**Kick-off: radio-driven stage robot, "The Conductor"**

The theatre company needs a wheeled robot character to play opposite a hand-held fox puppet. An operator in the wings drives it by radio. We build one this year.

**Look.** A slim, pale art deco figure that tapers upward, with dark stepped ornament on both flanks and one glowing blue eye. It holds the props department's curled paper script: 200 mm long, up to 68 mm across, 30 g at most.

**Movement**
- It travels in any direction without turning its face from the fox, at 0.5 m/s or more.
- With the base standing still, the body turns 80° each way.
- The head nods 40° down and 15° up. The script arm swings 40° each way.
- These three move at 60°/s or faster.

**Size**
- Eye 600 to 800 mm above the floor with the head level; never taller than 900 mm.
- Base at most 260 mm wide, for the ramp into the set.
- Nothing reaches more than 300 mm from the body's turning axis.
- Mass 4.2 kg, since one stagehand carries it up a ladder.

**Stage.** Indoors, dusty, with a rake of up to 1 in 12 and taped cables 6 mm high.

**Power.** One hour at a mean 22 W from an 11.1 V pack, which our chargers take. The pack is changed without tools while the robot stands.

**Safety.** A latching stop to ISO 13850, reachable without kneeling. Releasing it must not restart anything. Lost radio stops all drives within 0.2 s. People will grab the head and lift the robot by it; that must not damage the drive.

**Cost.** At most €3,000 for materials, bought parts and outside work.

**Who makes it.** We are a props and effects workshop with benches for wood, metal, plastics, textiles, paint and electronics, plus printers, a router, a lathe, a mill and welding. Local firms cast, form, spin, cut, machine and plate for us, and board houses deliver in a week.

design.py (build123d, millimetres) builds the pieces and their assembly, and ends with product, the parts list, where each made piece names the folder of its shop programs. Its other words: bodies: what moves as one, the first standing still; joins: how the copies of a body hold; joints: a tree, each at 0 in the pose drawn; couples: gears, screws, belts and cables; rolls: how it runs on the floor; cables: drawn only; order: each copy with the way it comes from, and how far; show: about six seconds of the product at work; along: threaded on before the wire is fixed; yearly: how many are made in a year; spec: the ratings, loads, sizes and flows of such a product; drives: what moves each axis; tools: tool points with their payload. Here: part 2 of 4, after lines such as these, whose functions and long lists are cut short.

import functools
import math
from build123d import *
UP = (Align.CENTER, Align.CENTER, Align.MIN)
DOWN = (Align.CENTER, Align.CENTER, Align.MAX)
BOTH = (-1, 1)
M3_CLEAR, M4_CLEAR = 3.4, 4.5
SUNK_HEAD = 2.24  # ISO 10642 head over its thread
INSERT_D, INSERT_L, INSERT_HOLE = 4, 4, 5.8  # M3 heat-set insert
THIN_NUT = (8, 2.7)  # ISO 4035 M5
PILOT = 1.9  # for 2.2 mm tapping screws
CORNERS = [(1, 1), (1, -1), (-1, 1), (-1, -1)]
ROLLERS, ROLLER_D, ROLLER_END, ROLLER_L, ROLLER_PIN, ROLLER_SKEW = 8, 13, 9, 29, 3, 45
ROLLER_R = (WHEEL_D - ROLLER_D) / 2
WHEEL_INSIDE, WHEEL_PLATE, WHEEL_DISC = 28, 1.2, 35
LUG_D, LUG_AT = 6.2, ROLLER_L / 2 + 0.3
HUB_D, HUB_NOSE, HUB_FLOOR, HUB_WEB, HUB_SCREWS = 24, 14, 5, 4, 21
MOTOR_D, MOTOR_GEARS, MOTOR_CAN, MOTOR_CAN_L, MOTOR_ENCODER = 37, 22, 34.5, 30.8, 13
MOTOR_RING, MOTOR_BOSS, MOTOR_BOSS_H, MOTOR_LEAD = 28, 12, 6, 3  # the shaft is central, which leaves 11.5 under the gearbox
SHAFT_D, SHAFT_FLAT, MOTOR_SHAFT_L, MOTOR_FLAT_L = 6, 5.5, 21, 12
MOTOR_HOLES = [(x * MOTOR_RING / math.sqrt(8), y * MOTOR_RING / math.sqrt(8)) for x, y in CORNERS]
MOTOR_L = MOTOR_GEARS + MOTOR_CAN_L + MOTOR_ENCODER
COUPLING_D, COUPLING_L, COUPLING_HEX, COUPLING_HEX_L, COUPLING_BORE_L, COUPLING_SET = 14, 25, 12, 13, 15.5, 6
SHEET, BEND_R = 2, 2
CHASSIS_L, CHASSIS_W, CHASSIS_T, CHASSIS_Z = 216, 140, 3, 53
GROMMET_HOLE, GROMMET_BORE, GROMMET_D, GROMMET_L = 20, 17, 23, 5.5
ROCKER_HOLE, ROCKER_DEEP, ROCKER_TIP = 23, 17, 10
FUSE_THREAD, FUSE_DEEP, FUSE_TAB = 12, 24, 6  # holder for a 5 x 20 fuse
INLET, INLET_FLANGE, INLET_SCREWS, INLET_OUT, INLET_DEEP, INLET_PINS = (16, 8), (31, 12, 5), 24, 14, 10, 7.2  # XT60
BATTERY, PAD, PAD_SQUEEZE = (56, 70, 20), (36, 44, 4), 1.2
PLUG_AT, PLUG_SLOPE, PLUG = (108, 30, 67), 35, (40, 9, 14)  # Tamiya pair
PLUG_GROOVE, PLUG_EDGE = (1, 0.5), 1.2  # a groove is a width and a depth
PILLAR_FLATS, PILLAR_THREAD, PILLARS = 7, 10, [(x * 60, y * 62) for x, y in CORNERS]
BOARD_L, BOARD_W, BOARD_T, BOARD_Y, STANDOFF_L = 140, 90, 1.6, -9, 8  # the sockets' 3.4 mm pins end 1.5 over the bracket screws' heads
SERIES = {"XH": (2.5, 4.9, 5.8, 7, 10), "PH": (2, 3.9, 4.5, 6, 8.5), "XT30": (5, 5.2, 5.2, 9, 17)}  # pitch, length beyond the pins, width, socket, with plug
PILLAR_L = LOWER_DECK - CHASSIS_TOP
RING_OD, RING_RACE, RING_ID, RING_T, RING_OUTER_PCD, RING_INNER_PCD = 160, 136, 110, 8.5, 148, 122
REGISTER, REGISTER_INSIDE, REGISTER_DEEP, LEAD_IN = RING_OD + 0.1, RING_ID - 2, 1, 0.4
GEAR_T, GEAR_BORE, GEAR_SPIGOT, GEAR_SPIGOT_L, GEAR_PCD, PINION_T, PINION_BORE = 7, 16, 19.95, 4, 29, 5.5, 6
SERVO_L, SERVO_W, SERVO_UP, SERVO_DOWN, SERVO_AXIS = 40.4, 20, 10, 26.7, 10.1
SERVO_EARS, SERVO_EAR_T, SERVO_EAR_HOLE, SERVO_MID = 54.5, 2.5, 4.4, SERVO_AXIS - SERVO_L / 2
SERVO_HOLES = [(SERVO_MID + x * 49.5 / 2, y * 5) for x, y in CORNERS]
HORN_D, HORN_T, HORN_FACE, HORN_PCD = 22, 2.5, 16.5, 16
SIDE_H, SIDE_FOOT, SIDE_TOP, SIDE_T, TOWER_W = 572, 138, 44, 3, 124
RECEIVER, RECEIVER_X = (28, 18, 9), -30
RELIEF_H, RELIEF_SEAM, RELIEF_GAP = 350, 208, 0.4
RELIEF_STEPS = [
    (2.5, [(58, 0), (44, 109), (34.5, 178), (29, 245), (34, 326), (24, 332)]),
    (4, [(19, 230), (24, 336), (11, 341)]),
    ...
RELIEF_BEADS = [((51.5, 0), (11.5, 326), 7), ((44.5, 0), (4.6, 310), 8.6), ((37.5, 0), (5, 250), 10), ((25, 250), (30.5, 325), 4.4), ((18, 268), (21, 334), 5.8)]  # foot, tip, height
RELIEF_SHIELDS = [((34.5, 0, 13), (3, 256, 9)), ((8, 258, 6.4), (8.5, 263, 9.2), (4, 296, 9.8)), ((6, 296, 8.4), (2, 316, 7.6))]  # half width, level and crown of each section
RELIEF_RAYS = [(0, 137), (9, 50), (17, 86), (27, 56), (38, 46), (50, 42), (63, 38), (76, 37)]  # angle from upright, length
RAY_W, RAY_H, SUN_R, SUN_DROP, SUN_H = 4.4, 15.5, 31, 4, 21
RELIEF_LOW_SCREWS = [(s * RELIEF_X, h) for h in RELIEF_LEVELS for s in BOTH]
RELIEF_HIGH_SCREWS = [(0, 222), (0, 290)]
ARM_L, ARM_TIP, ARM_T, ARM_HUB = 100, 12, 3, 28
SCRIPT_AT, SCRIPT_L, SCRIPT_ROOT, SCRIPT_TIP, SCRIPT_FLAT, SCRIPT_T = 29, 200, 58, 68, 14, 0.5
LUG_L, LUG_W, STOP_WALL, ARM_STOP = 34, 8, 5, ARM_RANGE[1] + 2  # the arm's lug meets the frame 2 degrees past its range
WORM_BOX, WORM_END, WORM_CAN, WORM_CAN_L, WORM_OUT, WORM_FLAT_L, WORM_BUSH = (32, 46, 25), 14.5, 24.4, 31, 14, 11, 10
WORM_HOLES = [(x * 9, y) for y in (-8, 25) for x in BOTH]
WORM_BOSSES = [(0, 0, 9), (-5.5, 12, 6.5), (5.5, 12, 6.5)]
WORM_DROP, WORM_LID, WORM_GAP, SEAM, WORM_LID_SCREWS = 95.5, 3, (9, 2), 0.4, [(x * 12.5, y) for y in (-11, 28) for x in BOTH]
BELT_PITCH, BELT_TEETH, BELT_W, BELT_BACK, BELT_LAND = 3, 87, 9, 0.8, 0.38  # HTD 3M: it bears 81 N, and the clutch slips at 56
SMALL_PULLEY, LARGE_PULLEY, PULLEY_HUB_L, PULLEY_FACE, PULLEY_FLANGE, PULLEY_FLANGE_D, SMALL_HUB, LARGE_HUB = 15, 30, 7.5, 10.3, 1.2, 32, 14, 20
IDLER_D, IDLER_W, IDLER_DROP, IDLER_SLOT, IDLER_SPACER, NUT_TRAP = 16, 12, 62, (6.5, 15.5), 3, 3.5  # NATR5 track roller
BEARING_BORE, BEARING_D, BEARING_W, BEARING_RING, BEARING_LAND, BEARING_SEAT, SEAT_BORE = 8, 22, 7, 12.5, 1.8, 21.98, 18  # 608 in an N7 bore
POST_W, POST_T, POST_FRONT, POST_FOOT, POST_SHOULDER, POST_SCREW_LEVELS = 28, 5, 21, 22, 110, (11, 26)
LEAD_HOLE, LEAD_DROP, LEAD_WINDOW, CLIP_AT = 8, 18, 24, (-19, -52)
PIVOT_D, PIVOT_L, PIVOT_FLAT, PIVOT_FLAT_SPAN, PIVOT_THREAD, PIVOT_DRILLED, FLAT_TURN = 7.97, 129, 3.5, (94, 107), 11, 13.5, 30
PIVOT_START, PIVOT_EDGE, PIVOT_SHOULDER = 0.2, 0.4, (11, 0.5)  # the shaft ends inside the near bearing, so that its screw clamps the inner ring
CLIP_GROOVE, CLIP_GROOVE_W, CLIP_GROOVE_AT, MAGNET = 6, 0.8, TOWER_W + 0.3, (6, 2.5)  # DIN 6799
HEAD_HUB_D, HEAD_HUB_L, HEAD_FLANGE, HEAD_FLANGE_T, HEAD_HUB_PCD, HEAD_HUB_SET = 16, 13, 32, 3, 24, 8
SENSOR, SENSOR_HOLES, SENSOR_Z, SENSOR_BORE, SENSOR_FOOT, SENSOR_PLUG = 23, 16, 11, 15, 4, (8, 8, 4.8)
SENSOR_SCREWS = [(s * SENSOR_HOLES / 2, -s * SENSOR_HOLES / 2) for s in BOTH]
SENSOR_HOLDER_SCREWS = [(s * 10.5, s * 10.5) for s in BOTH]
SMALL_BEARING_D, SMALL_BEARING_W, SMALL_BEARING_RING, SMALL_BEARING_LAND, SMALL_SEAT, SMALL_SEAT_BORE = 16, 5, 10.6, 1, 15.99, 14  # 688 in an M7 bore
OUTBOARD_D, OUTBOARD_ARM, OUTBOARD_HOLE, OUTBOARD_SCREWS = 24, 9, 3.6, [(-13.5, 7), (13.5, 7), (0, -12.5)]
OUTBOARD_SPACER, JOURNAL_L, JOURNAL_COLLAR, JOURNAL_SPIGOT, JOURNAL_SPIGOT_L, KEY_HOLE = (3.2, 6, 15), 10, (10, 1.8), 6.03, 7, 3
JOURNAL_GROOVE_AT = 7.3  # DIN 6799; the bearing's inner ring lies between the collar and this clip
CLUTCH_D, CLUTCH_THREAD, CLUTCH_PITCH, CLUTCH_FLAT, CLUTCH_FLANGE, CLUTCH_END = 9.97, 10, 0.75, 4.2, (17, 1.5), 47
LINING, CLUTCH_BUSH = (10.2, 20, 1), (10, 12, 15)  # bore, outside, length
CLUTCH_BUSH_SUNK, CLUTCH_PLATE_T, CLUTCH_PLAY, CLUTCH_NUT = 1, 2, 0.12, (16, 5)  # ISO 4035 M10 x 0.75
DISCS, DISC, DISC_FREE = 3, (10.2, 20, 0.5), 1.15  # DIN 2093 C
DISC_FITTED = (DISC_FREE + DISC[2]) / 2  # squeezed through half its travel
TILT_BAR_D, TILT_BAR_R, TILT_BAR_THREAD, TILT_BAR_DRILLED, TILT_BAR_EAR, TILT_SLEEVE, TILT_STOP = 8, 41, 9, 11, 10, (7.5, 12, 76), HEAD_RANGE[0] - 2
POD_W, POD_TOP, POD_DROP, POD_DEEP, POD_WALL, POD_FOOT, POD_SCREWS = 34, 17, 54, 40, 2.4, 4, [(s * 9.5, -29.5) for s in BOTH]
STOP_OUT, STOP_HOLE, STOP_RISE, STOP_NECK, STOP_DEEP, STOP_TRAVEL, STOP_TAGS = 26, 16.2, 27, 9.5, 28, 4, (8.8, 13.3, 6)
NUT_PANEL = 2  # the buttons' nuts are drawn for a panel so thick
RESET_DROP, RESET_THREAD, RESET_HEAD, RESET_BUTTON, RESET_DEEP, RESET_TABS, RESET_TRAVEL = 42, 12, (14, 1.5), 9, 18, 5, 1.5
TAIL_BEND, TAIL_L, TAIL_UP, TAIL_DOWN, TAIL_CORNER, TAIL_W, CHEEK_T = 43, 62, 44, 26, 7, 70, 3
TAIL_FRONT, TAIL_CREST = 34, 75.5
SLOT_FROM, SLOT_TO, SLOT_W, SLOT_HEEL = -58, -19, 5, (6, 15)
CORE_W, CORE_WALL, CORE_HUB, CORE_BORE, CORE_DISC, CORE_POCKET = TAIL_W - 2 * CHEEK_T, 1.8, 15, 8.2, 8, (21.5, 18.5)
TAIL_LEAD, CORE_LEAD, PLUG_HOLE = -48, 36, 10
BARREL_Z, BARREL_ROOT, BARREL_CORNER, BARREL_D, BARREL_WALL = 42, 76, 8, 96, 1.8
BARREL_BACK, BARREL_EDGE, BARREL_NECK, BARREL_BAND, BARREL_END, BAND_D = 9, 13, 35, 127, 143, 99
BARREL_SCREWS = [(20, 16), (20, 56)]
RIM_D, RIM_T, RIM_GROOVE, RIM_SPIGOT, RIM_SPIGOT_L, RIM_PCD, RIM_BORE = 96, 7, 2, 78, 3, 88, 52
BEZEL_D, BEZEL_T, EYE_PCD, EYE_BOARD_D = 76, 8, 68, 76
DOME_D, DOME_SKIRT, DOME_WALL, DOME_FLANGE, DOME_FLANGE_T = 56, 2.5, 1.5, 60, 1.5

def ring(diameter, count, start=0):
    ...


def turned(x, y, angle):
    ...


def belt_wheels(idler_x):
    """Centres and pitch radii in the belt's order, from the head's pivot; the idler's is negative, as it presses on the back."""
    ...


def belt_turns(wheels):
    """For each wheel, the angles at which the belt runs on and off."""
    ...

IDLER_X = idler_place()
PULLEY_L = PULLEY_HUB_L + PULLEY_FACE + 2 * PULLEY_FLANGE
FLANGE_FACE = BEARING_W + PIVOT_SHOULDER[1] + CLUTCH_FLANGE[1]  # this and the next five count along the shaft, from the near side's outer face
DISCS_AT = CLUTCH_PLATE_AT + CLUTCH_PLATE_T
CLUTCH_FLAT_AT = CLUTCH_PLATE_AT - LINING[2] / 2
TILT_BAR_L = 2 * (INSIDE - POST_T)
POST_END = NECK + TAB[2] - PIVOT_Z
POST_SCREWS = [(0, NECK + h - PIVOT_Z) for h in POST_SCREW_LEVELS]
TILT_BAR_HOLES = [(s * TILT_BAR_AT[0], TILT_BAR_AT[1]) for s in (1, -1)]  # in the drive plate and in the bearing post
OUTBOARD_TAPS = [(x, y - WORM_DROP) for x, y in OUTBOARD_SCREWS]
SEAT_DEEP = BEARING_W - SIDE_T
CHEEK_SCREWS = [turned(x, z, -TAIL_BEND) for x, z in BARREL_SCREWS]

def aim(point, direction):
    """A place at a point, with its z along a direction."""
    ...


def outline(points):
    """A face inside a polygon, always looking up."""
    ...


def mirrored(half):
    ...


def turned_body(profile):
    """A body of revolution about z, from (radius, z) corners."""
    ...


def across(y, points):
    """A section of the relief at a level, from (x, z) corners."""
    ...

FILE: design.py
@functools.cache
def relief():
    """The art deco panel: stepped pointed arches under a fan crown, with a sunburst at the foot."""
    with BuildPart() as panel:
        for thickness, half in RELIEF_STEPS:
            extrude(mirrored(half), amount=thickness)
        for s in BOTH:
            for foot, tip, height in RELIEF_BEADS:
                loft([across(y, [(s * x - w, 1), (s * x + w, 1), (s * x + w, height - 1.4), (s * x + w / 3, height), (s * x - w / 3, height), (s * x - w, height - 1.4)])
                      for (x, y), w in ((foot, 2), (tip, 1.2))], ruled=True)
        for sections in RELIEF_SHIELDS:
            loft([Face(Wire([Edge.make_three_point_arc((-x, y, 5.8), (0, y, crown), (x, y, 5.8)), Edge.make_line((x, y, 5.8), (-x, y, 5.8))])) for x, y, crown in sections], ruled=True)
        for angle, length in {(s * a, n) for a, n in RELIEF_RAYS for s in BOTH}:
            ridge = lambda y, w, h: across(y, [(-w, 2), (w, 2), (w, h - 1.2 * w), (0, h), (-w, h - 1.2 * w)]).rotate(Axis.Z, angle)
            loft([ridge(SUN_R - 10, RAY_W / 2 - 0.8, RAY_H), ridge(length, RAY_W / 2 if length < 60 else 1, RAY_H - 3 - abs(angle) / 20)], ruled=True)
        with BuildSketch(Plane.XZ.offset(SUN_DROP)):
            with BuildLine():
                Polyline((0, SUN_H), (0, 1), (SUN_R, 1), (SUN_R, RAY_H - 3), (SUN_R - 2, RAY_H - 2), (SUN_R - 3, RAY_H - 3))
                TangentArc((0, SUN_H), (SUN_R - 3, RAY_H - 3), tangent=(1, 0))
            make_face()
        revolve(axis=Axis((0, -SUN_DROP, 0), (0, 0, 1)), revolution_arc=180)
        split(bisect_by=Plane.XZ.offset(-RELIEF_GAP), keep=Keep.BOTTOM)
        with Locations(*RELIEF_LOW_SCREWS, *RELIEF_HIGH_SCREWS):
            Cylinder(INSERT_D / 2, INSERT_HOLE, align=UP, mode=Mode.SUBTRACT)
    return panel.part


def relief_section(keep):
    whole = relief()
    with BuildPart() as section:
        add(whole)
        split(bisect_by=Plane.XZ.offset(-RELIEF_SEAM), keep=keep)
    return section.part


def make_lower_relief():
    return relief_section(Keep.TOP)


def make_upper_relief():
    return relief_section(Keep.BOTTOM)


# ======== Script arm


def make_arm():
    """z = 0 lies on the servo's horn; the script lies along x, and the stop lug opposite."""
    taper = math.degrees(math.asin((ARM_HUB - ARM_TIP) / 2 / ARM_L))
    root, tip = turned(0, ARM_HUB / 2, -taper), Vector(turned(0, ARM_TIP / 2, -taper)) + (ARM_L, 0)
    with BuildPart() as arm:
        with BuildSketch():
            with BuildLine():
                Line(root, tip)
                ThreePointArc(tip, (ARM_L + ARM_TIP / 2, 0), (tip.X, -tip.Y))
                Line((tip.X, -tip.Y), (root[0], -root[1]))
                ThreePointArc((root[0], -root[1]), (-ARM_HUB / 2, 0), root)
            make_face()
            SlotCenterPoint((0, 0), (LUG_W / 2 - LUG_L, 0), LUG_W)
            Circle(PINION_BORE / 2 + 0.2, mode=Mode.SUBTRACT)
            with Locations(*ring(HORN_PCD, 4, 45)):
                Circle(M3_CLEAR / 2, mode=Mode.SUBTRACT)
        extrude(amount=ARM_T, dir=(0, 0, 1))
    return arm.part


def make_script():
    def trough(x, width):
        with BuildSketch(Plane.YZ.offset(x)) as section:
            r = (width - SCRIPT_FLAT) / 2
            with Locations((0, r)):
                SlotOverall(width, 2 * r)
                SlotOverall(width - 2 * SCRIPT_T, 2 * (r - SCRIPT_T), mode=Mode.SUBTRACT)
                Rectangle(2 * width, width, align=(Align.CENTER, Align.MIN), mode=Mode.SUBTRACT)
        return section.sketch

    sections = [trough(0, SCRIPT_ROOT), trough(SCRIPT_L, SCRIPT_TIP)]
    with BuildPart() as script:
        loft(sections, ruled=True)
    return script.part


# ======== Head pivot


def post_foot():
    return [(POST_FOOT / 2, -POST_SHOULDER), (POST_FOOT / 2, POST_END), (-POST_FOOT / 2, POST_END), (-POST_FOOT / 2, -POST_SHOULDER)]


def seated(plan, seat, bore, sunk=()):
    """A plate with a bearing's seat at the origin, and countersunk holes; both open toward z = 0."""
    with BuildPart() as plate:
        extrude(plan, amount=POST_T, dir=(0, 0, -1))
        CounterBoreHole(bore / 2, seat / 2, SEAT_DEEP)
        chamfer(plate.edges().filter_by(GeomType.CIRCLE).filter_by(lambda e: math.isclose(e.radius, seat / 2)).sort_by(Axis.Z)[-1], LEAD_IN)
        for point in sunk:
            with Locations(point):
                CounterSinkHole(M3_CLEAR / 2, 3 * SUNK_HEAD / 2, counter_sink_angle=90)
    return plate.part


def nut_trap():
    """The idler's nut slides in this, and can't turn."""
    with BuildSketch() as trap:
        with Locations((IDLER_SLOT[0] - THIN_NUT[0] * 0.6, -IDLER_DROP)):
            RectangleRounded(POST_W, THIN_NUT[0] + 0.2, 3.5, align=(Align.MIN, Align.CENTER))
    return trap.sketch


def make_drive_plate():
    """Ties the near bearing, the idler and the motor together, so that the belt's pull stays in metal."""
    half, trap = POST_W / 2, nut_trap()
    with BuildSketch() as plan:
        add(outline([(half, 0), (POST_FRONT, -8), (IDLER_SLOT[1] + 8, -IDLER_DROP - 8), (half, -IDLER_DROP - 20), (half, -POST_SHOULDER), *post_foot(), (-half, -POST_SHOULDER), (-half, 0)]))
        fillet(plan.vertices().filter_by(lambda v: v.Y < 0), 1)
        Circle(half)
        with Locations(*OUTBOARD_TAPS):
            Circle(OUTBOARD_ARM / 2)
        with Locations(TILT_BAR_HOLES[0]):
            Circle(TILT_BAR_EAR / 2)
        with Locations((-half, -LEAD_DROP)):  # the motor's leads turn aside here, clear of the belt
            SlotCenterToCenter(POST_W, LEAD_HOLE, mode=Mode.SUBTRACT)
        with Locations(((POST_FRONT - half) / 2, (-LEAD_DROP - IDLER_DROP) / 2)):
            RectangleRounded(18, 22, 4, mode=Mode.SUBTRACT)
        with Locations((sum(IDLER_SLOT) / 2, -IDLER_DROP)):
            SlotCenterToCenter(IDLER_SLOT[1] - IDLER_SLOT[0], 5.3, mode=Mode.SUBTRACT)
        with Locations((0, -WORM_DROP)):
            Circle(SMALL_HUB / 2 + 0.5, mode=Mode.SUBTRACT)
    blank = seated(plan.sketch, BEARING_SEAT, SEAT_BORE, [*POST_SCREWS, TILT_BAR_HOLES[0]])  # 608 bearing
    with BuildPart() as plate:
        add(blank)
        extrude(trap, amount=-NUT_TRAP, mode=Mode.SUBTRACT)
        with Locations(*[(x, y - WORM_DROP) for x, y in WORM_HOLES]):
            Hole(M3_CLEAR / 2)
        with Locations(*OUTBOARD_TAPS):
            Hole(3 / 2)
        with Locations(aim((0, -WORM_DROP, -POST_T / 2), (-1, 0, 0))):  # a key reaches the pulley's set screws from the rear
            Cylinder(KEY_HOLE / 2, half, align=UP, mode=Mode.SUBTRACT)
    return plate.part


def make_outboard_plate():
    """Stands on three spacers over the belt; its wide holes let it centre on the pulley's journal before it is screwed down."""
    with BuildSketch() as plan:
        Circle(OUTBOARD_D / 2)
        for screw in OUTBOARD_SCREWS:
            SlotCenterPoint(Vector(screw) / 2, screw, OUTBOARD_ARM)
    blank = seated(plan.sketch, SMALL_SEAT, SMALL_SEAT_BORE)  # 688 bearing
    with BuildPart() as plate:
        add(blank)
        with Locations(*OUTBOARD_SCREWS):
            Hole(OUTBOARD_HOLE / 2)
    return plate.part


def make_pulley_journal():
    """Pressed into the motor pulley's bore, beyond the motor's shaft; its collar lies on the pulley's end, at z = 0, and a clip in its groove keeps the bearing in its seat."""
    with BuildPart() as journal:
        Cylinder(PIVOT_D / 2, JOURNAL_L, align=UP)
        Cylinder(JOURNAL_COLLAR[0] / 2, JOURNAL_COLLAR[1], align=UP)
        Cylinder(JOURNAL_SPIGOT / 2, JOURNAL_SPIGOT_L, align=DOWN)
        ends = journal.edges().filter_by(GeomType.CIRCLE).group_by(Axis.Z)
        chamfer(ends[0] + ends[-1], PIVOT_EDGE)
        with Locations((0, 0, JOURNAL_GROOVE_AT)):
            Cylinder(PIVOT_D, CLIP_GROOVE_W, align=UP, mode=Mode.SUBTRACT)
            Cylinder(CLIP_GROOVE / 2, CLIP_GROOVE_W, align=UP)
    return journal.part


def make_tilt_stop_bar():
    tap_hole = turned_body([(0, 0), (1.25, 0), (1.25, TILT_BAR_DRILLED), (0, TILT_BAR_DRILLED + 0.75)])
    with BuildPart() as bar:
        Cylinder(TILT_BAR_D / 2, TILT_BAR_L, align=UP)
        chamfer(bar.edges().filter_by(GeomType.CIRCLE), PIVOT_EDGE)
        with Locations(Pos(0, 0, 0), aim((0, 0, TILT_BAR_L), (0, 0, -1))):
            Cylinder(3 / 2, TILT_BAR_THREAD, align=UP, mode=Mode.SUBTRACT)
            add(tap_hole, mode=Mode.SUBTRACT)
    return bar.part


def make_bearing_post():
    """Carries the far bearing, the sensor and the stop pod; it bends round the leads' window and the way to the idler's screw."""
    half, arm = POST_W / 2, 2 * POD_SCREWS[0][1] + LEAD_WINDOW
    with BuildSketch() as plan:
        add(outline([(-half, half), (half, half), (half, 0), (POST_FRONT, -8), (POST_FRONT, -IDLER_DROP), *post_foot(), (0, -IDLER_DROP - 8), (0, 8 - IDLER_DROP),
                     (-half, arm), (-half, -LEAD_WINDOW), (6, -LEAD_WINDOW), (6, -half), (-half, -half)]))
        fillet(plan.vertices(), 2)
        SlotCenterPoint((TILT_BAR_HOLES[1][0] / 2, TILT_BAR_HOLES[1][1]), TILT_BAR_HOLES[1], TILT_BAR_EAR)
    blank = seated(plan.sketch, BEARING_SEAT, SEAT_BORE, [*POST_SCREWS, TILT_BAR_HOLES[1]])  # 608 bearing
    with BuildPart() as post:
        add(blank)
        with Locations(*SENSOR_HOLDER_SCREWS, *POD_SCREWS):
            Hole(3 / 2)
    return post.part


def make_pivot_shaft():
    """z = 0 lies on the near bearing's outer face, and the flats look along -y. Its flange is one face of the clutch; the pulley's seat ends in the nuts' thread."""
    tap_hole = turned_body([(0, 0), (2.1, 0), (2.1, PIVOT_DRILLED), (0, PIVOT_DRILLED + 1.3)])
    steps = [(PIVOT_D, PIVOT_START, PIVOT_L), (PIVOT_SHOULDER[0], BEARING_W, FLANGE_FACE), (CLUTCH_FLANGE[0], FLANGE_FACE - CLUTCH_FLANGE[1], FLANGE_FACE),
             (CLUTCH_D, FLANGE_FACE, DISCS_AT), (CLUTCH_THREAD, DISCS_AT, CLUTCH_END)]
    with BuildPart() as shaft:
        for d, start, end in steps:
            with Locations((0, 0, start)):
                Cylinder(d / 2, end - start, align=UP)
        rounds = shaft.edges().filter_by(GeomType.CIRCLE).group_by(Axis.Z)
        chamfer(rounds[0] + rounds[-1], PIVOT_EDGE)
        chamfer(shaft.edges().filter_by(GeomType.CIRCLE).filter_by(lambda e: math.isclose(e.radius, CLUTCH_THREAD / 2)).sort_by(Axis.Z)[-1], CLUTCH_PITCH)
        with Locations((0, 0, CLIP_GROOVE_AT)):
            Cylinder(PIVOT_D, CLIP_GROOVE_W, align=UP, mode=Mode.SUBTRACT)
            Cylinder(CLIP_GROOVE / 2, CLIP_GROOVE_W, align=UP)
        for flat, start, end in ((CLUTCH_FLAT, CLUTCH_FLAT_AT, CLUTCH_END), (PIVOT_FLAT, *PIVOT_FLAT_SPAN)):
            with Locations((0, -flat, start)):
                Box(CLUTCH_D, CLUTCH_D, end - start, align=(Align.CENTER, Align.MAX, Align.MIN), mode=Mode.SUBTRACT)
        Cylinder(5 / 2, PIVOT_THREAD, align=UP, mode=Mode.SUBTRACT)
        add(tap_hole, mode=Mode.SUBTRACT)
        with Locations((0, 0, PIVOT_L)):
            Cylinder(MAGNET[0] / 2 + 0.05, MAGNET[1], align=DOWN, mode=Mode.SUBTRACT)
    return shaft.part


def make_clutch_plate():
    """Slides on the shaft's flat, so that a slipping pulley can't turn the springs and nuts."""
    with BuildPart() as plate:
        with BuildSketch():
            Circle(LINING[1] / 2)
            Circle(CLUTCH_D / 2 + CLUTCH_PLAY, mode=Mode.SUBTRACT)
            with Locations((0, -CLUTCH_FLAT - CLUTCH_PLAY)):
                Rectangle(CLUTCH_D, 1, align=(Align.CENTER, Align.MAX))
        extrude(amount=CLUTCH_PLATE_T)
    return plate.part


def make_sensor_holder():
    """Fits over the far bearing's outer ring and nests the module, so that the chip lies on the shaft's axis."""
    pilot, ledge = BEARING_D / 2 + 0.05, SIDE_T + 0.2
    bore = turned_body([(0, 0), (pilot + LEAD_IN, 0), (pilot, LEAD_IN), (pilot, ledge), (SENSOR_BORE / 2, ledge + pilot - SENSOR_BORE / 2), (SENSOR_BORE / 2, SENSOR_Z), (0, SENSOR_Z)])
    with BuildPart() as holder:
        with BuildSketch():
            RectangleRounded(POST_W, POST_W, 2)
        extrude(amount=SENSOR_Z + BOARD_T)
        add(bore, mode=Mode.SUBTRACT)
        with BuildSketch(Plane.XY.offset(SENSOR_Z)):
            RectangleRounded(SENSOR + 0.2, SENSOR + 0.2, 1)
        extrude(amount=BOARD_T, mode=Mode.SUBTRACT)
        with BuildSketch(Plane.XY.offset(SENSOR_FOOT)):
            with Locations(*[Vector(p) * 4 / 3 for p in SENSOR_HOLDER_SCREWS]):
                RectangleRounded(13.4, 13.4, 3.2)
        extrude(amount=SENSOR_Z, mode=Mode.SUBTRACT)
        with Locations(*SENSOR_HOLDER_SCREWS):
            Hole(M3_CLEAR / 2)
        with Locations(*[(x, y, SENSOR_Z) for x, y in SENSOR_SCREWS]):
            Cylinder(PILOT / 2, 5.6, align=DOWN, mode=Mode.SUBTRACT)
    return holder.part


def make_stop_pod():
    """Covers the sensor, and carries the stop button on top and the reset button in its face; z = 0 lies on the far side."""
    with BuildPart() as pod:
        with BuildSketch():
            with Locations((0, POD_TOP)):
                RectangleRounded(POD_W, POD_TOP + POD_DROP, 3, align=(Align.CENTER, Align.MAX))
        extrude(amount=POD_DEEP)
        chamfer(pod.edges().group_by(Axis.Z)[-1], 1)
        with BuildSketch():
            with Locations((0, POD_TOP - POD_WALL)):
                RectangleRounded(POD_W - 2 * POD_WALL, POD_TOP + POD_DROP - 2 * POD_WALL, 0.5, align=(Align.CENTER, Align.MAX))
            for x, y in POD_SCREWS:
                with Locations((2 * x, y)):
                    SlotCenterToCenter(2 * abs(x), 9.2, mode=Mode.SUBTRACT)
        extrude(amount=POD_DEEP - POD_WALL, mode=Mode.SUBTRACT)
        with Locations(*[(x, y, POD_DEEP) for x, y in POD_SCREWS]):
            CounterBoreHole(M3_CLEAR / 2, 3, POD_DEEP - POD_FOOT)
        for layers, length in ((1, 6), (2, M3_CLEAR)):  # the screws' seats are bridged in two layers
            with BuildSketch(Plane.XY.offset(POD_FOOT)):
                with Locations(*POD_SCREWS):
                    Rectangle(length, M3_CLEAR)
            extrude(amount=-0.2 * layers, mode=Mode.SUBTRACT)
        with Locations(aim((0, POD_TOP, STOP_OUT), (0, 1, 0))):
            Hole(STOP_HOLE / 2, POD_WALL)
        with Locations((0, -RESET_DROP, POD_DEEP)):
            Hole(RESET_THREAD / 2 + 0.1, POD_WALL)
    return pod.part


# ======== Head


def tail_outline():
    """The tail in its own frame, with the origin on the pivot; its front is cut square to the barrel."""
    c, s = math.cos(math.radians(TAIL_BEND)), math.sin(math.radians(TAIL_BEND))
    return outline([(-TAIL_L, TAIL_CORNER - TAIL_DOWN), (TAIL_CORNER - TAIL_L, -TAIL_DOWN), ((TAIL_FRONT - TAIL_DOWN * s) / c, -TAIL_DOWN), turned(TAIL_FRONT, TAIL_CREST, -TAIL_BEND),
                    ((TAIL_CREST - TAIL_UP * c) / s, TAIL_UP), (TAIL_CORNER - TAIL_L, TAIL_UP), (-TAIL_L, TAIL_UP - TAIL_CORNER)])


def make_head_cheek():
    middle = (TAIL_UP - TAIL_DOWN) / 2
    with BuildPart() as cheek:
        with BuildSketch():
            add(tail_outline())
            Circle(HEAD_FLANGE / 2 + 0.2, mode=Mode.SUBTRACT)  # the hub's flange lies in this, behind the side plate
            with Locations(((SLOT_FROM + SLOT_TO) / 2, middle)):
                RectangleRounded(SLOT_TO - SLOT_FROM, SLOT_W, 1.5, mode=Mode.SUBTRACT)
            with Locations((SLOT_TO, middle + SLOT_W / 2 + 0.5)):
                RectangleRounded(*SLOT_HEEL, 1.5, align=Align.MAX, mode=Mode.SUBTRACT)
            with Locations(*CHEEK_SCREWS):
                Circle(M3_CLEAR / 2, mode=Mode.SUBTRACT)
        extrude(amount=CHEEK_T)
    return cheek.part


def make_head_core():
    """The band between the cheeks, with a sleeve on the shaft that widens round the clutch, and a disc that is screwed to the metal hub."""
    cup, floor = CORE_POCKET[0] / 2 + CORE_WALL, CORE_W / 2 - CORE_POCKET[1] - CORE_WALL
    with BuildPart() as core:
        with BuildSketch() as plan:
            add(tail_outline())
            offset(amount=-CORE_WALL, kind=Kind.INTERSECTION, mode=Mode.SUBTRACT)
            fillet(plan.vertices().sort_by(Axis.X)[-1], CORE_WALL)
            Circle(CORE_HUB / 2)
            with GridLocations(12 - CORE_WALL, 0, 2, 1):
                Rectangle(CORE_WALL, TAIL_DOWN - 1, align=(Align.CENTER, Align.MAX))
            SlotCenterPoint(Vector(CHEEK_SCREWS[0]) / 2, CHEEK_SCREWS[0], CORE_WALL)
            for x, z in BARREL_SCREWS:
                with Locations(Rot(0, 0, -TAIL_BEND) * Pos(x, z)):
                    Circle(4.5)
                    Rectangle(TAIL_FRONT - x - 1, CORE_WALL, align=(Align.MIN, Align.CENTER))
        extrude(amount=CORE_W / 2, both=True)
        with Locations((0, 0, -CORE_W / 2)):
            Cylinder(HEAD_HUB_PCD / 2 + 4.5, CORE_DISC, align=UP)
            with Locations(*ring(HEAD_HUB_PCD, 4, 45 + FLAT_TURN)):
                Cylinder(INSERT_D / 2, INSERT_HOLE, align=UP, mode=Mode.SUBTRACT)
        with Locations((0, 0, floor)):
            Cylinder(cup, CORE_W / 2 - floor, align=UP)
            Cone(CORE_HUB / 2, cup, 1.5 * (cup - CORE_HUB / 2), align=DOWN)
        with Locations((0, 0, CORE_W / 2)):
            CounterBoreHole(CORE_BORE / 2, CORE_POCKET[0] / 2, CORE_POCKET[1])
        chamfer(core.edges().filter_by(GeomType.CIRCLE).filter_by(lambda e: math.isclose(e.radius, CORE_BORE / 2)), 0.75)
        for s in BOTH:
            with Locations(*[aim((x, y, s * CORE_W / 2), (0, 0, s)) for x, y in CHEEK_SCREWS]):
                Cylinder(INSERT_D / 2, INSERT_HOLE, align=DOWN, mode=Mode.SUBTRACT)
        with Locations(aim((TAIL_LEAD, -TAIL_DOWN, 0), (0, 1, 0)), aim((*turned(TAIL_FRONT, CORE_LEAD, -TAIL_BEND), 0), (*turned(1, 0, -TAIL_BEND), 0))):
            Cylinder(PLUG_HOLE / 2, 4 * CORE_WALL, mode=Mode.SUBTRACT)  # the eye's lead passes with its plug
    return core.part


def barrel_section(z, width, height, corner):
    """A rounded rectangle, or with no height a circle, in eight matching edges."""
    if height:
        x, y, c = width / 2 - corner, height / 2 - corner, corner * math.sqrt(0.5)
        quarter = lambda a, b: [(a + corner, 0), (a + corner, b), (a + c, b + c), (a, b + corner)]
        points = [turned(*p, 90 * k) for k in range(4) for p in quarter(*((y, x) if k % 2 else (x, y)))]
    else:
        points = [turned(width / 2, 0, 90 * k + a) for k in range(4) for a in (0, 27, 45, 63)]
    points = [(x, y, z) for x, y in points]
    edges = []
    for k in range(0, 16, 4):
        side = (points[k - 1], points[k], points[k + 1])
        edges += [Edge.make_line(side[0], side[2]) if height else Edge.make_three_point_arc(*side), Edge.make_three_point_arc(*points[k + 1:k + 4])]
    return Face(Wire(edges))


def make_barrel():
    """z runs along the barrel from the pivot, y is up from its axis."""
    root = lambda z, width=BARREL_ROOT: barrel_section(z, width, BARREL_ROOT, BARREL_CORNER)
    room = (TAIL_W + 0.2, 2 * (TAIL_CREST - BARREL_Z + 0.2))
    with BuildPart() as barrel:
        loft([root(BARREL_BACK, TAIL_W + 2.4), root(BARREL_EDGE), root(BARREL_NECK), barrel_section(BARREL_BAND, BARREL_D, 0, 0)], ruled=True)
        with Locations((0, 0, BARREL_BAND)):
            Cylinder(BAND_D / 2, BARREL_END - BARREL_BAND, align=UP)
        chamfer(barrel.edges().filter_by(GeomType.CIRCLE).filter_by(lambda e: e.radius == BAND_D / 2), 0.8)
        loft([barrel_section(TAIL_FRONT, *room, 4), barrel_section(BARREL_BAND - 1, BARREL_D - 2 * BARREL_WALL - 0.4, 0, 0)], ruled=True, mode=Mode.SUBTRACT)
        with Locations((0, 0, BARREL_BAND - 1)):
            Cylinder(BARREL_D / 2 - BARREL_WALL, BARREL_END - BARREL_BAND - 2, align=UP, mode=Mode.SUBTRACT)
            Cylinder(RIM_SPIGOT / 2 + 0.2, BARREL_END, align=UP, mode=Mode.SUBTRACT)
        with Locations((0, room[1] / 2, TAIL_FRONT + 0.2)):  # the tail slides in between two ears
            Box(room[0], 2 * BARREL_ROOT, BARREL_NECK, align=(Align.CENTER, Align.MAX, Align.MAX), mode=Mode.SUBTRACT)
        rise = turned(0, 1, TAIL_BEND)
        split(bisect_by=Plane(origin=(0, TAIL_UP * rise[1] - BARREL_Z, TAIL_UP * rise[0]), z_dir=(0, rise[1], rise[0])), keep=Keep.BOTTOM)
        with Locations(*[(x, y, BARREL_END) for x, y in ring(RIM_PCD, 3, 90)]):
            Cylinder(4.2, INSERT_HOLE + 2, align=DOWN)
            Cylinder(INSERT_D / 2, INSERT_HOLE, align=DOWN, mode=Mode.SUBTRACT)
        with Locations(*[aim((0, z - BARREL_Z, x), (1, 0, 0)) for x, z in BARREL_SCREWS]):
            Hole(M3_CLEAR / 2)
    return barrel.part


def make_rim():
    """z = 0 lies on the barrel's end."""
    with BuildPart() as rim:
        with BuildSketch(Plane.XZ):
            add(outline([(RIM_BORE / 2, -RIM_SPIGOT_L), (RIM_SPIGOT / 2 - 0.5, -RIM_SPIGOT_L), (RIM_SPIGOT / 2, 0.5 - RIM_SPIGOT_L), (RIM_SPIGOT / 2, 0), (RIM_D / 2 - 1.2, 0), (RIM_D / 2 - 1.2, RIM_GROOVE),
                         (RIM_D / 2, RIM_GROOVE), (RIM_D / 2, RIM_T - 0.5), (RIM_D / 2 - 0.5, RIM_T), (RIM_BORE / 2, RIM_T)]))
        revolve(axis=Axis.Z)
        with Locations(*ring(RIM_PCD, 3, 90)):
            Hole(M3_CLEAR / 2)
        with Locations(*ring(EYE_PCD, 3, 30)):
            Hole(2.6 / 2)
    return rim.part


def make_bezel():
    """Holds the dome's flange against the rim."""
    bore, recess = DOME_D / 2 + 0.2, DOME_FLANGE / 2 + 0.2
    with BuildPart() as bezel:
        with BuildSketch(Plane.XZ):
            add(outline([(recess, 0), (BEZEL_D / 2, 0), (BEZEL_D / 2, BEZEL_T - 3), (BEZEL_D / 2 - 2.5, BEZEL_T), (bore, BEZEL_T), (bore, DOME_FLANGE_T + 0.1), (recess, DOME_FLANGE_T + 0.1)]))
        revolve(axis=Axis.Z)
        with Locations(*ring(EYE_PCD, 3, 30)):
            Cylinder(PILOT / 2, BEZEL_T - 2, align=UP, mode=Mode.SUBTRACT)
    return bezel.part


def make_eye_board():
    with BuildPart() as board:
        with BuildSketch():
            Circle(EYE_BOARD_D / 2)
            with Locations(*ring(EYE_PCD, 3, 30)):
                Circle(2.5 / 2, mode=Mode.SUBTRACT)
        extrude(amount=BOARD_T)
    return board.part


# ======== Bought units


def roller_places(hand):
    return [Rot(0, 0, 360 * k / ROLLERS) * Pos(0, ROLLER_R, 0) * Rot(0, hand * ROLLER_SKEW, 0) for k in range(ROLLERS)]


def make_wheel_plates(hand):
    """Two lobed plates, whose bent lugs carry the roller pins."""
    reach = (WHEEL_INSIDE / 2 + WHEEL_PLATE) * math.sqrt(2) - LUG_AT - WHEEL_PLATE
    fold = (LUG_AT + WHEEL_PLATE - reach) * math.sqrt(0.5)
    with BuildPart() as plates:
        for s in BOTH:
            h, edge = hand * s, ROLLER_R + LUG_D / 2
            with BuildSketch(Plane.XY.offset(s * WHEEL_INSIDE / 2)):
                Circle(WHEEL_DISC / 2)
                with PolarLocations(0, ROLLERS):
                    add(outline([(h * fold, 12), (h * fold, edge), (h * 2, edge), (h * -4, 16), (h * -4, 12)]))
                Circle((HUB_NOSE if s > 0 else HUB_D - 6) / 2, mode=Mode.SUBTRACT)
            extrude(amount=s * WHEEL_PLATE)
            with BuildSketch(*[Plane(place * Pos(0, 0, s * LUG_AT)) for place in roller_places(hand)]):
                Circle(LUG_D / 2)
                with Locations((-h * reach / 2, 0)):
                    Rectangle(reach, LUG_D)
                Circle(ROLLER_PIN / 2, mode=Mode.SUBTRACT)
            extrude(amount=s * WHEEL_PLATE)
    return plates.part


def make_wheel_pins(hand):
    """The roller pins with their heads, and the three screws of the hub."""
    grip = LUG_AT + WHEEL_PLATE
    pin = turned_body([(0, -grip - 1.6), (1.5, -grip - 1.6), (2.4, -grip - 0.8), (2.4, -grip), (ROLLER_PIN / 2, -grip), (ROLLER_PIN / 2, grip), (2.4, grip), (2.4, grip + 0.8), (1.5, grip + 1.6), (0, grip + 1.6)])
    head = turned_body([(0, 0), (2.2, 0), (2.2, 0.5), (1.2, 1.3), (0, 1.3)])
    with BuildPart() as pins:
        with Locations(*roller_places(hand)):
            add(pin)
        with Locations(*[(x, y, WHEEL_INSIDE / 2 + WHEEL_PLATE) for x, y in ring(HUB_SCREWS, 3, 90 + 90 * hand)]):
            add(head)
    return pins.part

def make_wheel_hub():
    end = WHEEL_INSIDE / 2
    with BuildPart() as hub:
        Cylinder(HUB_D / 2, WHEEL_INSIDE)
        Cylinder(HUB_NOSE / 2, end + WHEEL_PLATE + 0.6, align=UP)
        with Locations((0, 0, HUB_FLOOR + HUB_WEB)):
            Cylinder(HUB_NOSE / 2 - 1.6, end, align=UP, mode=Mode.SUBTRACT)
        with BuildSketch(Plane.XY.offset(HUB_FLOOR)):
            RegularPolygon(COUPLING_HEX / 2 + 0.1, 6, major_radius=False)
        extrude(amount=-WHEEL_INSIDE, mode=Mode.SUBTRACT)
        with Locations((0, 0, HUB_FLOOR + 1 - COUPLING_HEX_L)):
            Cylinder(HUB_D / 2 - 3, end, align=DOWN, mode=Mode.SUBTRACT)
        Hole(M4_CLEAR / 2)
    return hub.part


def make_roller():
    with BuildPart() as roller:
        with BuildSketch(Plane.XZ):
            with BuildLine():
                arc = ThreePointArc((ROLLER_END / 2, -ROLLER_L / 2), (ROLLER_D / 2, 0), (ROLLER_END / 2, ROLLER_L / 2))
                Polyline(arc @ 1, (ROLLER_PIN / 2 + 0.05, ROLLER_L / 2), (ROLLER_PIN / 2 + 0.05, -ROLLER_L / 2), arc @ 0)
            make_face()
        revolve(axis=Axis.Z)
    return roller.part


def make_wheel_motor():
    """The encoder is under a cap, from which the lead leaves toward y."""
    with BuildPart() as motor:
        Cylinder(MOTOR_D / 2, MOTOR_GEARS, align=DOWN)
        Cylinder(MOTOR_CAN / 2, MOTOR_GEARS + MOTOR_CAN_L, align=DOWN)
        with Locations((0, 0, -MOTOR_L)):
            Cylinder(MOTOR_CAN / 2 + 0.3, MOTOR_ENCODER, align=UP)
        fillet(motor.edges().group_by(Axis.Z)[0], 1)
        Cylinder(MOTOR_BOSS / 2, MOTOR_BOSS_H, align=UP)
        Cylinder(SHAFT_D / 2 + 0.03, 2 * MOTOR_BOSS_H, mode=Mode.SUBTRACT)
        with Locations(*MOTOR_HOLES):
            Cylinder(3 / 2, 4, align=DOWN, mode=Mode.SUBTRACT)
    return motor.part


def make_coupling():
    edge = 0.5
    with BuildPart() as coupling:
        with BuildSketch(Plane.XZ):
            add(outline([(SHAFT_D / 2 + edge, 0), (COUPLING_D / 2 - edge, 0), (COUPLING_D / 2, edge), (COUPLING_D / 2, COUPLING_L - 1.5), (COUPLING_D / 2 - 1.5, COUPLING_L),
                         (2, COUPLING_L), (2, COUPLING_BORE_L + 0.6), (SHAFT_D / 2, COUPLING_BORE_L), (SHAFT_D / 2, edge)]))
        revolve(axis=Axis.Z)
        with BuildSketch(Plane.XY.offset(COUPLING_L)):  # the wheel's 12 mm hexagon drive
            Circle(COUPLING_D)
            RegularPolygon(COUPLING_HEX / 2, 6, major_radius=False, mode=Mode.SUBTRACT)
        extrude(amount=-COUPLING_HEX_L, mode=Mode.SUBTRACT)
        with Locations(aim((0, 0, COUPLING_SET), (0, 1, 0)), aim((0, 0, COUPLING_SET), (1, 0, 0))):
            Cylinder(3 / 2, COUPLING_D, align=UP, mode=Mode.SUBTRACT)
    return coupling.part


def make_pillar():
    with BuildPart() as pillar:
        with BuildSketch():
            RegularPolygon(PILLAR_FLATS / 2, 6, major_radius=False)
        extrude(amount=PILLAR_L)
        with Locations(aim((0, 0, 0), (0, 0, -1)), Pos(0, 0, PILLAR_L)):
            Hole(4 / 2, PILLAR_THREAD)
    return pillar.part


def d_shaft(start, end, flat_length):
    """A 6 mm motor shaft, with its flat toward y."""
    with BuildPart() as shaft:
        with Locations((0, 0, start)):
            Cylinder(SHAFT_D / 2 - 0.015, end - start, align=UP)
        chamfer(shaft.edges().group_by(Axis.Z)[-1], 0.4)
        with Locations((0, SHAFT_FLAT - SHAFT_D / 2, end)):
            Box(SHAFT_D, SHAFT_D, flat_length, align=(Align.CENTER, Align.MIN, Align.MAX), mode=Mode.SUBTRACT)
    return shaft.part


def make_wheel_motor_shaft():
    return d_shaft(0.1 - MOTOR_BOSS_H, MOTOR_SHAFT_L, MOTOR_FLAT_L)


def make_worm_gearbox():
    """The mounting face lies on z = 0; the motor stands toward y."""
    width, length, height = WORM_BOX
    with BuildPart() as gearbox:
        with BuildSketch():
            with Locations((0, length / 2 - WORM_END)):
                RectangleRounded(width, length, 2)
        extrude(amount=-height)
        chamfer(gearbox.edges().group_by(Axis.Z)[0], 0.6)
        with BuildSketch(Plane.XY.offset(WORM_LID - height)):  # the lid's seam
            with Locations((0, length / 2 - WORM_END)):
                Rectangle(width, length)
                RectangleRounded(width - 2 * SEAM, length - 2 * SEAM, 2 - SEAM, mode=Mode.SUBTRACT)
        extrude(amount=SEAM, mode=Mode.SUBTRACT)
        with Locations(*[(x, y, -height) for x, y in WORM_LID_SCREWS]):  # sunk cross-head screws
            Cylinder(2.5, 1.6, align=UP, mode=Mode.SUBTRACT)
            Cone(1.6, 2.1, 1.6, align=UP)
            for turn in (45, 135):
                Box(2.4, 0.5, 1, rotation=(0, 0, turn), align=UP, mode=Mode.SUBTRACT)
        with Locations(aim((0, length - WORM_END, -height), (0, 0, 1))):  # the gap in the lid at the motor's flange
            with Locations((-WORM_GAP[0] / 2, 0)):
                Box(*WORM_GAP, WORM_LID, align=(Align.CENTER, Align.MAX, Align.MIN), mode=Mode.SUBTRACT)
        for x, y, d in WORM_BOSSES:
            with Locations((x, y, -height)):
                Cone(d / 2 - 0.8, d / 2, 2, align=DOWN)
        with Locations((0, 0, -height - 2)):
            with Locations(*[boss[:2] for boss in WORM_BOSSES]):
                Cylinder(1.3, 1, align=UP, mode=Mode.SUBTRACT)
        Cylinder(WORM_BUSH / 2, 0.8, align=UP)
        Cylinder(SHAFT_D / 2 + 0.03, 2 * (height - 3), mode=Mode.SUBTRACT)
        with Locations(*WORM_HOLES):
            Cylinder(3 / 2, 5, align=DOWN, mode=Mode.SUBTRACT)
    return gearbox.part


def make_worm_can():
    """Along z from the gearbox."""
    with BuildPart() as can:
        Cylinder(WORM_CAN / 2, WORM_CAN_L, align=UP)
        fillet(can.edges().group_by(Axis.Z)[-1], 1)
        with BuildSketch(Plane.XY.offset(WORM_CAN_L - WORM_LID)):  # the end cap's seam
            Circle(WORM_CAN)
            Circle(WORM_CAN / 2 - SEAM, mode=Mode.SUBTRACT)
        extrude(amount=SEAM, mode=Mode.SUBTRACT)
        with Locations((0, 0, WORM_CAN_L)):
            Cylinder(2.5, 1.2, align=UP)
            with GridLocations(10, 0, 2, 1):
                Box(0.5, 2.8, 3, align=UP)  # solder tags
    return can.part


def make_worm_shaft():
    return d_shaft(3.1 - WORM_BOX[2], WORM_OUT, WORM_FLAT_L)


def make_pulley(teeth, bore, hub, screw, flanged):
    """HTD 3M, with its hub's end on z = 0 and its set screws, if any, along x and y."""
    radius, rim = teeth * BELT_PITCH / (2 * math.pi) - BELT_LAND, PULLEY_FLANGE * flanged
    with BuildPart() as pulley:
        with BuildSketch(Plane.XY.offset(PULLEY_HUB_L + rim)):
            Circle(radius)
            with PolarLocations(radius - 0.33, teeth):
                Circle(0.95, mode=Mode.SUBTRACT)
        extrude(amount=PULLEY_L - PULLEY_HUB_L - 2 * rim)
        Cylinder(hub / 2, PULLEY_HUB_L, align=UP)
        if flanged:
            with Locations((0, 0, PULLEY_HUB_L), (0, 0, PULLEY_L - rim)):
                Cylinder(PULLEY_FLANGE_D / 2, rim, align=UP)
        Hole(bore / 2)
        chamfer(pulley.edges().filter_by(GeomType.CIRCLE).filter_by(lambda e: e.radius == bore / 2), LEAD_IN)
        if screw:
            with Locations(*[aim((0, 0, PULLEY_HUB_L / 2), way) for way in ((1, 0, 0), (0, 1, 0))]):
                Cylinder(screw / 2, hub, align=UP, mode=Mode.SUBTRACT)
    return pulley.part


def make_head_hub():
    """The flange's face lies on z = 0, with the set screws along x and y."""
    with BuildPart() as hub:
        Cylinder(HEAD_FLANGE / 2, HEAD_FLANGE_T, align=UP)
        Cylinder(HEAD_HUB_D / 2, HEAD_HUB_L, align=UP)
        Hole(BEARING_BORE / 2)
        ends = hub.edges().filter_by(GeomType.CIRCLE).group_by(Axis.Z)
        chamfer(ends[0] + ends[-1], LEAD_IN)
        with Locations(*[(x, y, HEAD_FLANGE_T) for x, y in ring(HEAD_HUB_PCD, 4, 45)]):
            CounterSinkHole(M3_CLEAR / 2, 3 * SUNK_HEAD / 2, counter_sink_angle=90)
        with Locations(*[aim((0, 0, HEAD_HUB_SET), way) for way in ((1, 0, 0), (0, 1, 0))]):
            Cylinder(4 / 2, HEAD_HUB_D, align=UP, mode=Mode.SUBTRACT)
    return hub.part


def make_spacer(bore, outside, length):
    with BuildPart() as spacer:
        Cylinder(outside / 2, length, align=UP)
        Hole(bore / 2)
        chamfer(spacer.edges().filter_by(GeomType.CIRCLE), 0.3)
    return spacer.part


def make_tube(bore, outside, length):
    return turned_body([(bore / 2, 0), (outside / 2, 0), (outside / 2, length), (bore / 2, length)])


def make_disc_spring():
    """As fitted; its outer edge stands on z = 0."""
    bore, outside, thickness = DISC
    return turned_body([(outside / 2, 0), (outside / 2, thickness), (bore / 2, DISC_FITTED), (bore / 2, DISC_FITTED - thickness)])


def make_idler_hub():
    w = IDLER_W
    return turned_body([(2.5, 0), (6, 0), (6, 1.2), (4, 1.2), (4, w - 1.2), (6, w - 1.2), (6, w), (2.5, w)])


def make_idler_roller():
    r, w = IDLER_D / 2, IDLER_W
    return turned_body([(6.1, 0.5), (r - 0.3, 0.5), (r, 0.8), (r, w - 0.8), (r - 0.3, w - 0.5), (6.1, w - 0.5), (6.1, w - 1.45), (4.05, w - 1.45), (4.05, 1.45), (6.1, 1.45)])


def make_belt():
    wheels = belt_wheels(IDLER_X)
    with BuildPart() as belt:
        with BuildSketch():
            for out, mode in ((BELT_BACK, Mode.ADD), (-BELT_LAND, Mode.SUBTRACT)):
                arcs = [[centre + Vector(math.cos(a), math.sin(a)) * (r + out) for a in (on, (on + off) / 2, off)] for (centre, r), (on, off) in zip(wheels, belt_turns(wheels))]
                with BuildLine():
                    for arc, following in zip(arcs, [*arcs[1:], arcs[0]]):
                        ThreePointArc(*arc)
                        Line(arc[-1], following[0])
                make_face(mode=mode)
        extrude(amount=BELT_W / 2, both=True)
    return belt.part


def make_servo_case():
    """The ears' underside lies on z = 0, with the output on the z axis."""
    with BuildPart() as case:
        with BuildSketch(Plane.XY.offset(-SERVO_DOWN)):
            with Locations((SERVO_MID, 0)):
                RectangleRounded(SERVO_L, SERVO_W, 1)
        extrude(amount=SERVO_DOWN + SERVO_UP)
        with BuildSketch():
            with Locations((SERVO_MID, 0)):
                RectangleRounded(SERVO_EARS, SERVO_W, 1.6)
            with Locations(*SERVO_HOLES):
                Circle(SERVO_EAR_HOLE / 2, mode=Mode.SUBTRACT)
        extrude(amount=SERVO_EAR_T)
        with Locations((0, 0, SERVO_UP)):
            Cylinder(6.5, 1.6, align=UP)
            with Locations((-8, 0)):
                Cylinder(5, 1.6, align=UP)
            Cylinder(3, 10, mode=Mode.SUBTRACT)
    return case.part


def make_servo_output():
    """The spline with its disc horn and centre screw."""
    back = HORN_FACE - HORN_T
    body = turned_body([(0, SERVO_UP - 4.9), (2.95, SERVO_UP - 4.9), (2.95, back - 2), (4.3, back - 2), (4.3, back), (HORN_D / 2, back), (HORN_D / 2, HORN_FACE), (2.7, HORN_FACE), (2.7, HORN_FACE + 2), (0, HORN_FACE + 2)])
    with BuildPart() as output:
        add(body)
        with Locations(*ring(HORN_PCD, 4, 45)):
            Hole(3 / 2)
    return output.part


def ball_ring(outside, inside, circle, start):
    with BuildPart() as race:
        Cylinder(outside / 2, RING_T, align=UP)
        Hole(inside / 2)
        chamfer(race.edges().filter_by(GeomType.CIRCLE), 0.4)
        with Locations(*ring(circle, 4, start)):
            Hole(4 / 2)
    return race.part


def make_outer_ring():
    return ball_ring(RING_OD, RING_RACE + 0.1, RING_OUTER_PCD, 0)


def make_inner_ring():
    return ball_ring(RING_RACE, RING_ID, RING_INNER_PCD, 45)


def make_bearing_outer(outside, ring_d, width, land):
    """With its shields, which reach in to the inner ring."""
    r, w, shield = outside / 2, width, ring_d / 2 + 0.05
    return turned_body([(shield, 0.4), (r - land, 0.4), (r - land, 0), (r - 0.3, 0), (r, 0.3), (r, w - 0.3), (r - 0.3, w), (r - land, w), (r - land, w - 0.4), (shield, w - 0.4)])


def make_bearing_inner(ring_d, width):
    return make_tube(BEARING_BORE, ring_d, width)


def make_dome():
    r = DOME_D / 2
    with BuildPart() as dome:
        with BuildSketch(Plane.XZ):
            with BuildLine():
                outer = CenterArc((0, DOME_SKIRT), r, 0, 90)
                inner = CenterArc((0, DOME_SKIRT), r - DOME_WALL, 0, 90)
                Line(outer @ 1, inner @ 1)
                Polyline(inner @ 0, (r - DOME_WALL, 0), (DOME_FLANGE / 2, 0), (DOME_FLANGE / 2, DOME_FLANGE_T), (r, DOME_FLANGE_T), outer @ 0)
            make_face()
        revolve(axis=Axis.Z)
    return dome.part


def make_angle_sensor():
    """The chip looks down at the magnet; the keyed socket on the back has its plug in."""
    with BuildPart() as module:
        with BuildSketch():
            RectangleRounded(SENSOR, SENSOR, 2)
            with GridLocations(SENSOR_HOLES, SENSOR_HOLES, 2, 2):
                Circle(2.6 / 2, mode=Mode.SUBTRACT)
        extrude(amount=BOARD_T)
        Box(5, 4, 1.7, align=DOWN)
        with Locations((0, -SENSOR / 2, BOARD_T)):
            Box(*SENSOR_PLUG, align=(Align.CENTER, Align.MIN, Align.MIN))
    return module.part


def make_battery():
    with BuildPart() as pack:
        Box(*BATTERY, align=UP)
        fillet(pack.edges().filter_by(Axis.Y), 8)
        ends = pack.faces().sort_by(Axis.Y)
        fillet(ends[0].edges() + ends[-1].edges(), 2.5)
    return pack.part


def make_receiver():
    with BuildPart() as receiver:
        Box(*RECEIVER, align=UP)
        fillet(receiver.edges().filter_by(Axis.Z), 2)
    return receiver.part


def make_battery_socket():
    length, width, height = PLUG
    with BuildPart() as socket:
        with Locations((-length / 2, 0, 0)):
            Box(0.65 * length, width, height, align=(Align.MIN, Align.CENTER, Align.CENTER))
        fillet(socket.edges().filter_by(Axis.X), PLUG_EDGE)
        with Locations(*[(0, a * width / 2, b * height / 4) for a, b in CORNERS]):
            Box(length, 2 * PLUG_GROOVE[1], PLUG_GROOVE[0], mode=Mode.SUBTRACT)
        Box(length / 2, width - 2.4, height - 2.4, mode=Mode.SUBTRACT)
    return socket.part


def make_battery_plug():
    length, width, height = PLUG
    with BuildPart() as plug:
        with Locations((length / 2, 0, 0)):
            Box(0.35 * length, width - 1, height - 2, align=(Align.MAX, Align.CENTER, Align.CENTER))
            fillet(plug.edges().filter_by(Axis.X), PLUG_EDGE)
            with Locations(*[(0, a * (width - 1) / 2, b * height / 4) for a, b in CORNERS]):
                Box(length, 2 * PLUG_GROOVE[1], PLUG_GROOVE[0], mode=Mode.SUBTRACT)
            Box(0.75 * length, width - 2.5, height - 2.5, align=(Align.MAX, Align.CENTER, Align.CENTER))
        with Locations((0.15 * length, -width / 2, 0)):  # latch
            Box(length / 2, 1.2, 5, align=(Align.CENTER, Align.MAX, Align.CENTER))
        with Locations((0.3 * length, -width / 2 - 0.2, 0)):
            Box(3, 2, 5)
    return plug.part


def make_inlet():
    """The flange lies behind the panel, whose face is on z = 0; the pack's plug is in."""
    with BuildPart() as inlet:
        with BuildSketch(Plane.XY.offset(-SHEET)):
            RectangleRounded(*INLET_FLANGE[:2], 3)
            with GridLocations(INLET_SCREWS, 0, 2, 1):
                Circle(3 / 2, mode=Mode.SUBTRACT)
        extrude(amount=-INLET_FLANGE[2])
        with BuildSketch(Plane.XY.offset(-INLET_DEEP)):
            RectangleRounded(*INLET, 1)
            with Locations(*[(-INLET[0] / 2, s * INLET[1] / 2) for s in BOTH]):  # the key
                Rectangle(3.5, 3.5, rotation=45, mode=Mode.SUBTRACT)
        extrude(amount=INLET_DEEP + INLET_OUT)
    return inlet.part


def make_fuse_holder():
    with BuildPart() as holder:
        Cylinder(7.5, 3, align=UP)
        Cylinder(6, 10, align=UP)  # screw cap
        fillet(holder.edges().group_by(Axis.Z)[-1], 1)
        Cylinder(FUSE_THREAD / 2, 10, align=DOWN)
        Cylinder(5, FUSE_DEEP, align=DOWN)
        with Locations((0, 0, -FUSE_DEEP)):
            with GridLocations(7, 0, 2, 1):
                Box(0.5, 4.8, FUSE_TAB, align=DOWN)
    return holder.part


def make_socket(series, ways):
    """A keyed board socket with its plug in."""
    pitch, ends, width, low, high = SERIES[series]
    length = pitch * (ways - 1) + ends
    with BuildPart() as pair:
        Box(length, width, low, align=UP)
        Box(length - 1.4, width - 1.2, high, align=UP)
        with Locations((0, -width / 2, low)):
            with GridLocations(length - 3, 0, 2, 1):
                Box(0.8, 1, high - low, align=(Align.CENTER, Align.MIN, Align.MIN))
    return pair.part


def make_stop_body():
    with BuildPart() as body:
        Cylinder(10, 5, align=UP)
        fillet(body.edges().group_by(Axis.Z)[-1], 1.2)
        Cylinder(8, STOP_NECK, align=DOWN)
        with Locations((0, 0, 5)):
            Cylinder(6.71, 2 * STOP_TRAVEL + 2, mode=Mode.SUBTRACT)
    return body.part


def make_stop_head():
    with BuildPart() as head:
        with Locations((0, 0, STOP_RISE)):
            Cylinder(15, 14, align=DOWN)
        fillet(head.edges().group_by(Axis.Z)[-1], 7)
        fillet(head.edges().group_by(Axis.Z)[0], 1.5)
        with Locations((0, 0, STOP_TRAVEL + 0.2)):
            Cylinder(6.56, 20, align=UP)
        with BuildSketch(Plane.XY.offset(STOP_RISE)):  # arrows for the release
            for a in (0, 120, 240):
                SlotArc(CenterArc((0, 0), 5.7, a, 60), 1.05)
                with Locations(Location((*turned(5.7, 0, a), 0), (0, 0, a + 30))):
                    RegularPolygon(2.1, 3)
        extrude(amount=-0.7, mode=Mode.SUBTRACT)
    return head.part


def make_stop_nut():
    with BuildPart() as nut:
        with BuildSketch(Plane.XY.offset(-NUT_PANEL)):
            Circle(10)
            with PolarLocations(10, 12):
                Circle(1, mode=Mode.SUBTRACT)
            Circle(8, mode=Mode.SUBTRACT)
        extrude(amount=-4)
    return nut.part


def make_stop_contacts():
    with BuildPart() as contacts:
        with Locations((0, 0, -STOP_NECK)):
            Box(20, 20, 6, align=DOWN)
        fillet(contacts.edges().filter_by(Axis.Z), 2)
        with Locations((0, 0, -STOP_DEEP)):
            with GridLocations(STOP_TAGS[0], 0, 2, 1):
                Box(8.5, 17.8, STOP_DEEP - STOP_NECK - 6, align=UP)
            with GridLocations(*STOP_TAGS[:2], 2, 2):
                Box(2.8, 0.5, STOP_TAGS[2], align=DOWN)  # solder tags
    return contacts.part


def make_reset_body():
    with BuildPart() as body:
        Cylinder(RESET_HEAD[0] / 2, RESET_HEAD[1], align=UP)
        chamfer(body.edges().sort_by(Axis.Z)[-1], 0.8)
        Cylinder(RESET_THREAD / 2, RESET_THREAD, align=DOWN)
        Cylinder(RESET_THREAD / 2 - 1, RESET_DEEP, align=DOWN)
        with Locations((0, 0, -RESET_DEEP)):
            with GridLocations(RESET_TABS, 0, 2, 1):
                Box(0.5, 2.2, RESET_TABS, align=DOWN)
        with Locations((0, 0, RESET_HEAD[1])):
            Hole(RESET_BUTTON / 2 + 0.1, 2.6 + RESET_TRAVEL)
    return body.part


def make_reset_button():
    with BuildPart() as button:
        with Locations((0, 0, RESET_HEAD[1] + 0.3)):
            Cylinder(RESET_BUTTON / 2, 2.8, align=DOWN)
        fillet(button.edges().sort_by(Axis.Z)[-1], 0.25)
    return button.part


def make_panel_nut():
    with BuildPart() as nut:
        with BuildSketch(Plane.XY.offset(-NUT_PANEL)):
            RegularPolygon(RESET_HEAD[0] / 2, 6, major_radius=False)
            Circle(RESET_THREAD / 2 + 0.04, mode=Mode.SUBTRACT)
        extrude(amount=-3)
    return nut.part


def make_switch_body():
    r = ROCKER_HOLE / 2 - 0.15
    with BuildPart() as body:
        Cylinder(13, 2.2, align=UP)
        fillet(body.edges().group_by(Axis.Z)[-1], 1.1)
        Cylinder(r, ROCKER_DEEP, align=DOWN)
        with BuildSketch(Plane.XZ):  # sprung wings
            for s in BOTH:
                add(outline([(s * (r - 1), -0.8), (s * (r + 0.15), -0.8), (s * (r + 0.9), -2.9), (s * (r - 0.2), 1 - ROCKER_DEEP), (s * (r - 1), 1 - ROCKER_DEEP)]))
        extrude(amount=2.5, both=True)
        Sphere(9.8, mode=Mode.SUBTRACT)
        with Locations((0, 0, -ROCKER_DEEP)):
            with GridLocations(0, 7, 1, 2):
                Box(6.3, 0.8, 8, align=DOWN)
        with Locations(aim((0, 0, -ROCKER_DEEP - 5), (0, 1, 0))):
            Cylinder(1.05, 10, mode=Mode.SUBTRACT)
    return body.part


def make_switch_rocker():
    r = 9.6
    with BuildPart() as rocker:
        with Locations(Rot(ROCKER_TIP, 0, 0)):
            Sphere(r)
            with Locations((0, 0, -r / 2)):
                Box(2 * r, 2 * r, r, align=DOWN, mode=Mode.SUBTRACT)
            for s, side in ((1, Align.MIN), (-1, Align.MAX)):
                with Locations(Location((0, 0, 2), (s * ROCKER_TIP, 0, 0))):
                    Box(3 * r, 3 * r, 2 * r, align=(Align.CENTER, side, Align.MIN), mode=Mode.SUBTRACT)
    return rocker.part


def make_grommet():
    """The panel's top lies on z = 0; the slit skirt snaps behind it."""
    bore, neck = GROMMET_BORE / 2, GROMMET_HOLE / 2 - 0.05
    bush = turned_body([(bore, 0.9), (bore + 0.6, 1.5), (GROMMET_D / 2 - 0.6, 1.5), (GROMMET_D / 2, 0.9), (GROMMET_D / 2, 0), (neck, 0), (neck, -CHASSIS_T - 0.1),
                        (neck + 0.4, -CHASSIS_T - 0.1), (neck - 0.5, -GROMMET_L), (bore, -GROMMET_L)])
    with BuildPart() as grommet:
        add(bush)
        with PolarLocations(0, 3):
            Box(GROMMET_D, 1.5, GROMMET_L, align=DOWN, mode=Mode.SUBTRACT)
    return grommet.part
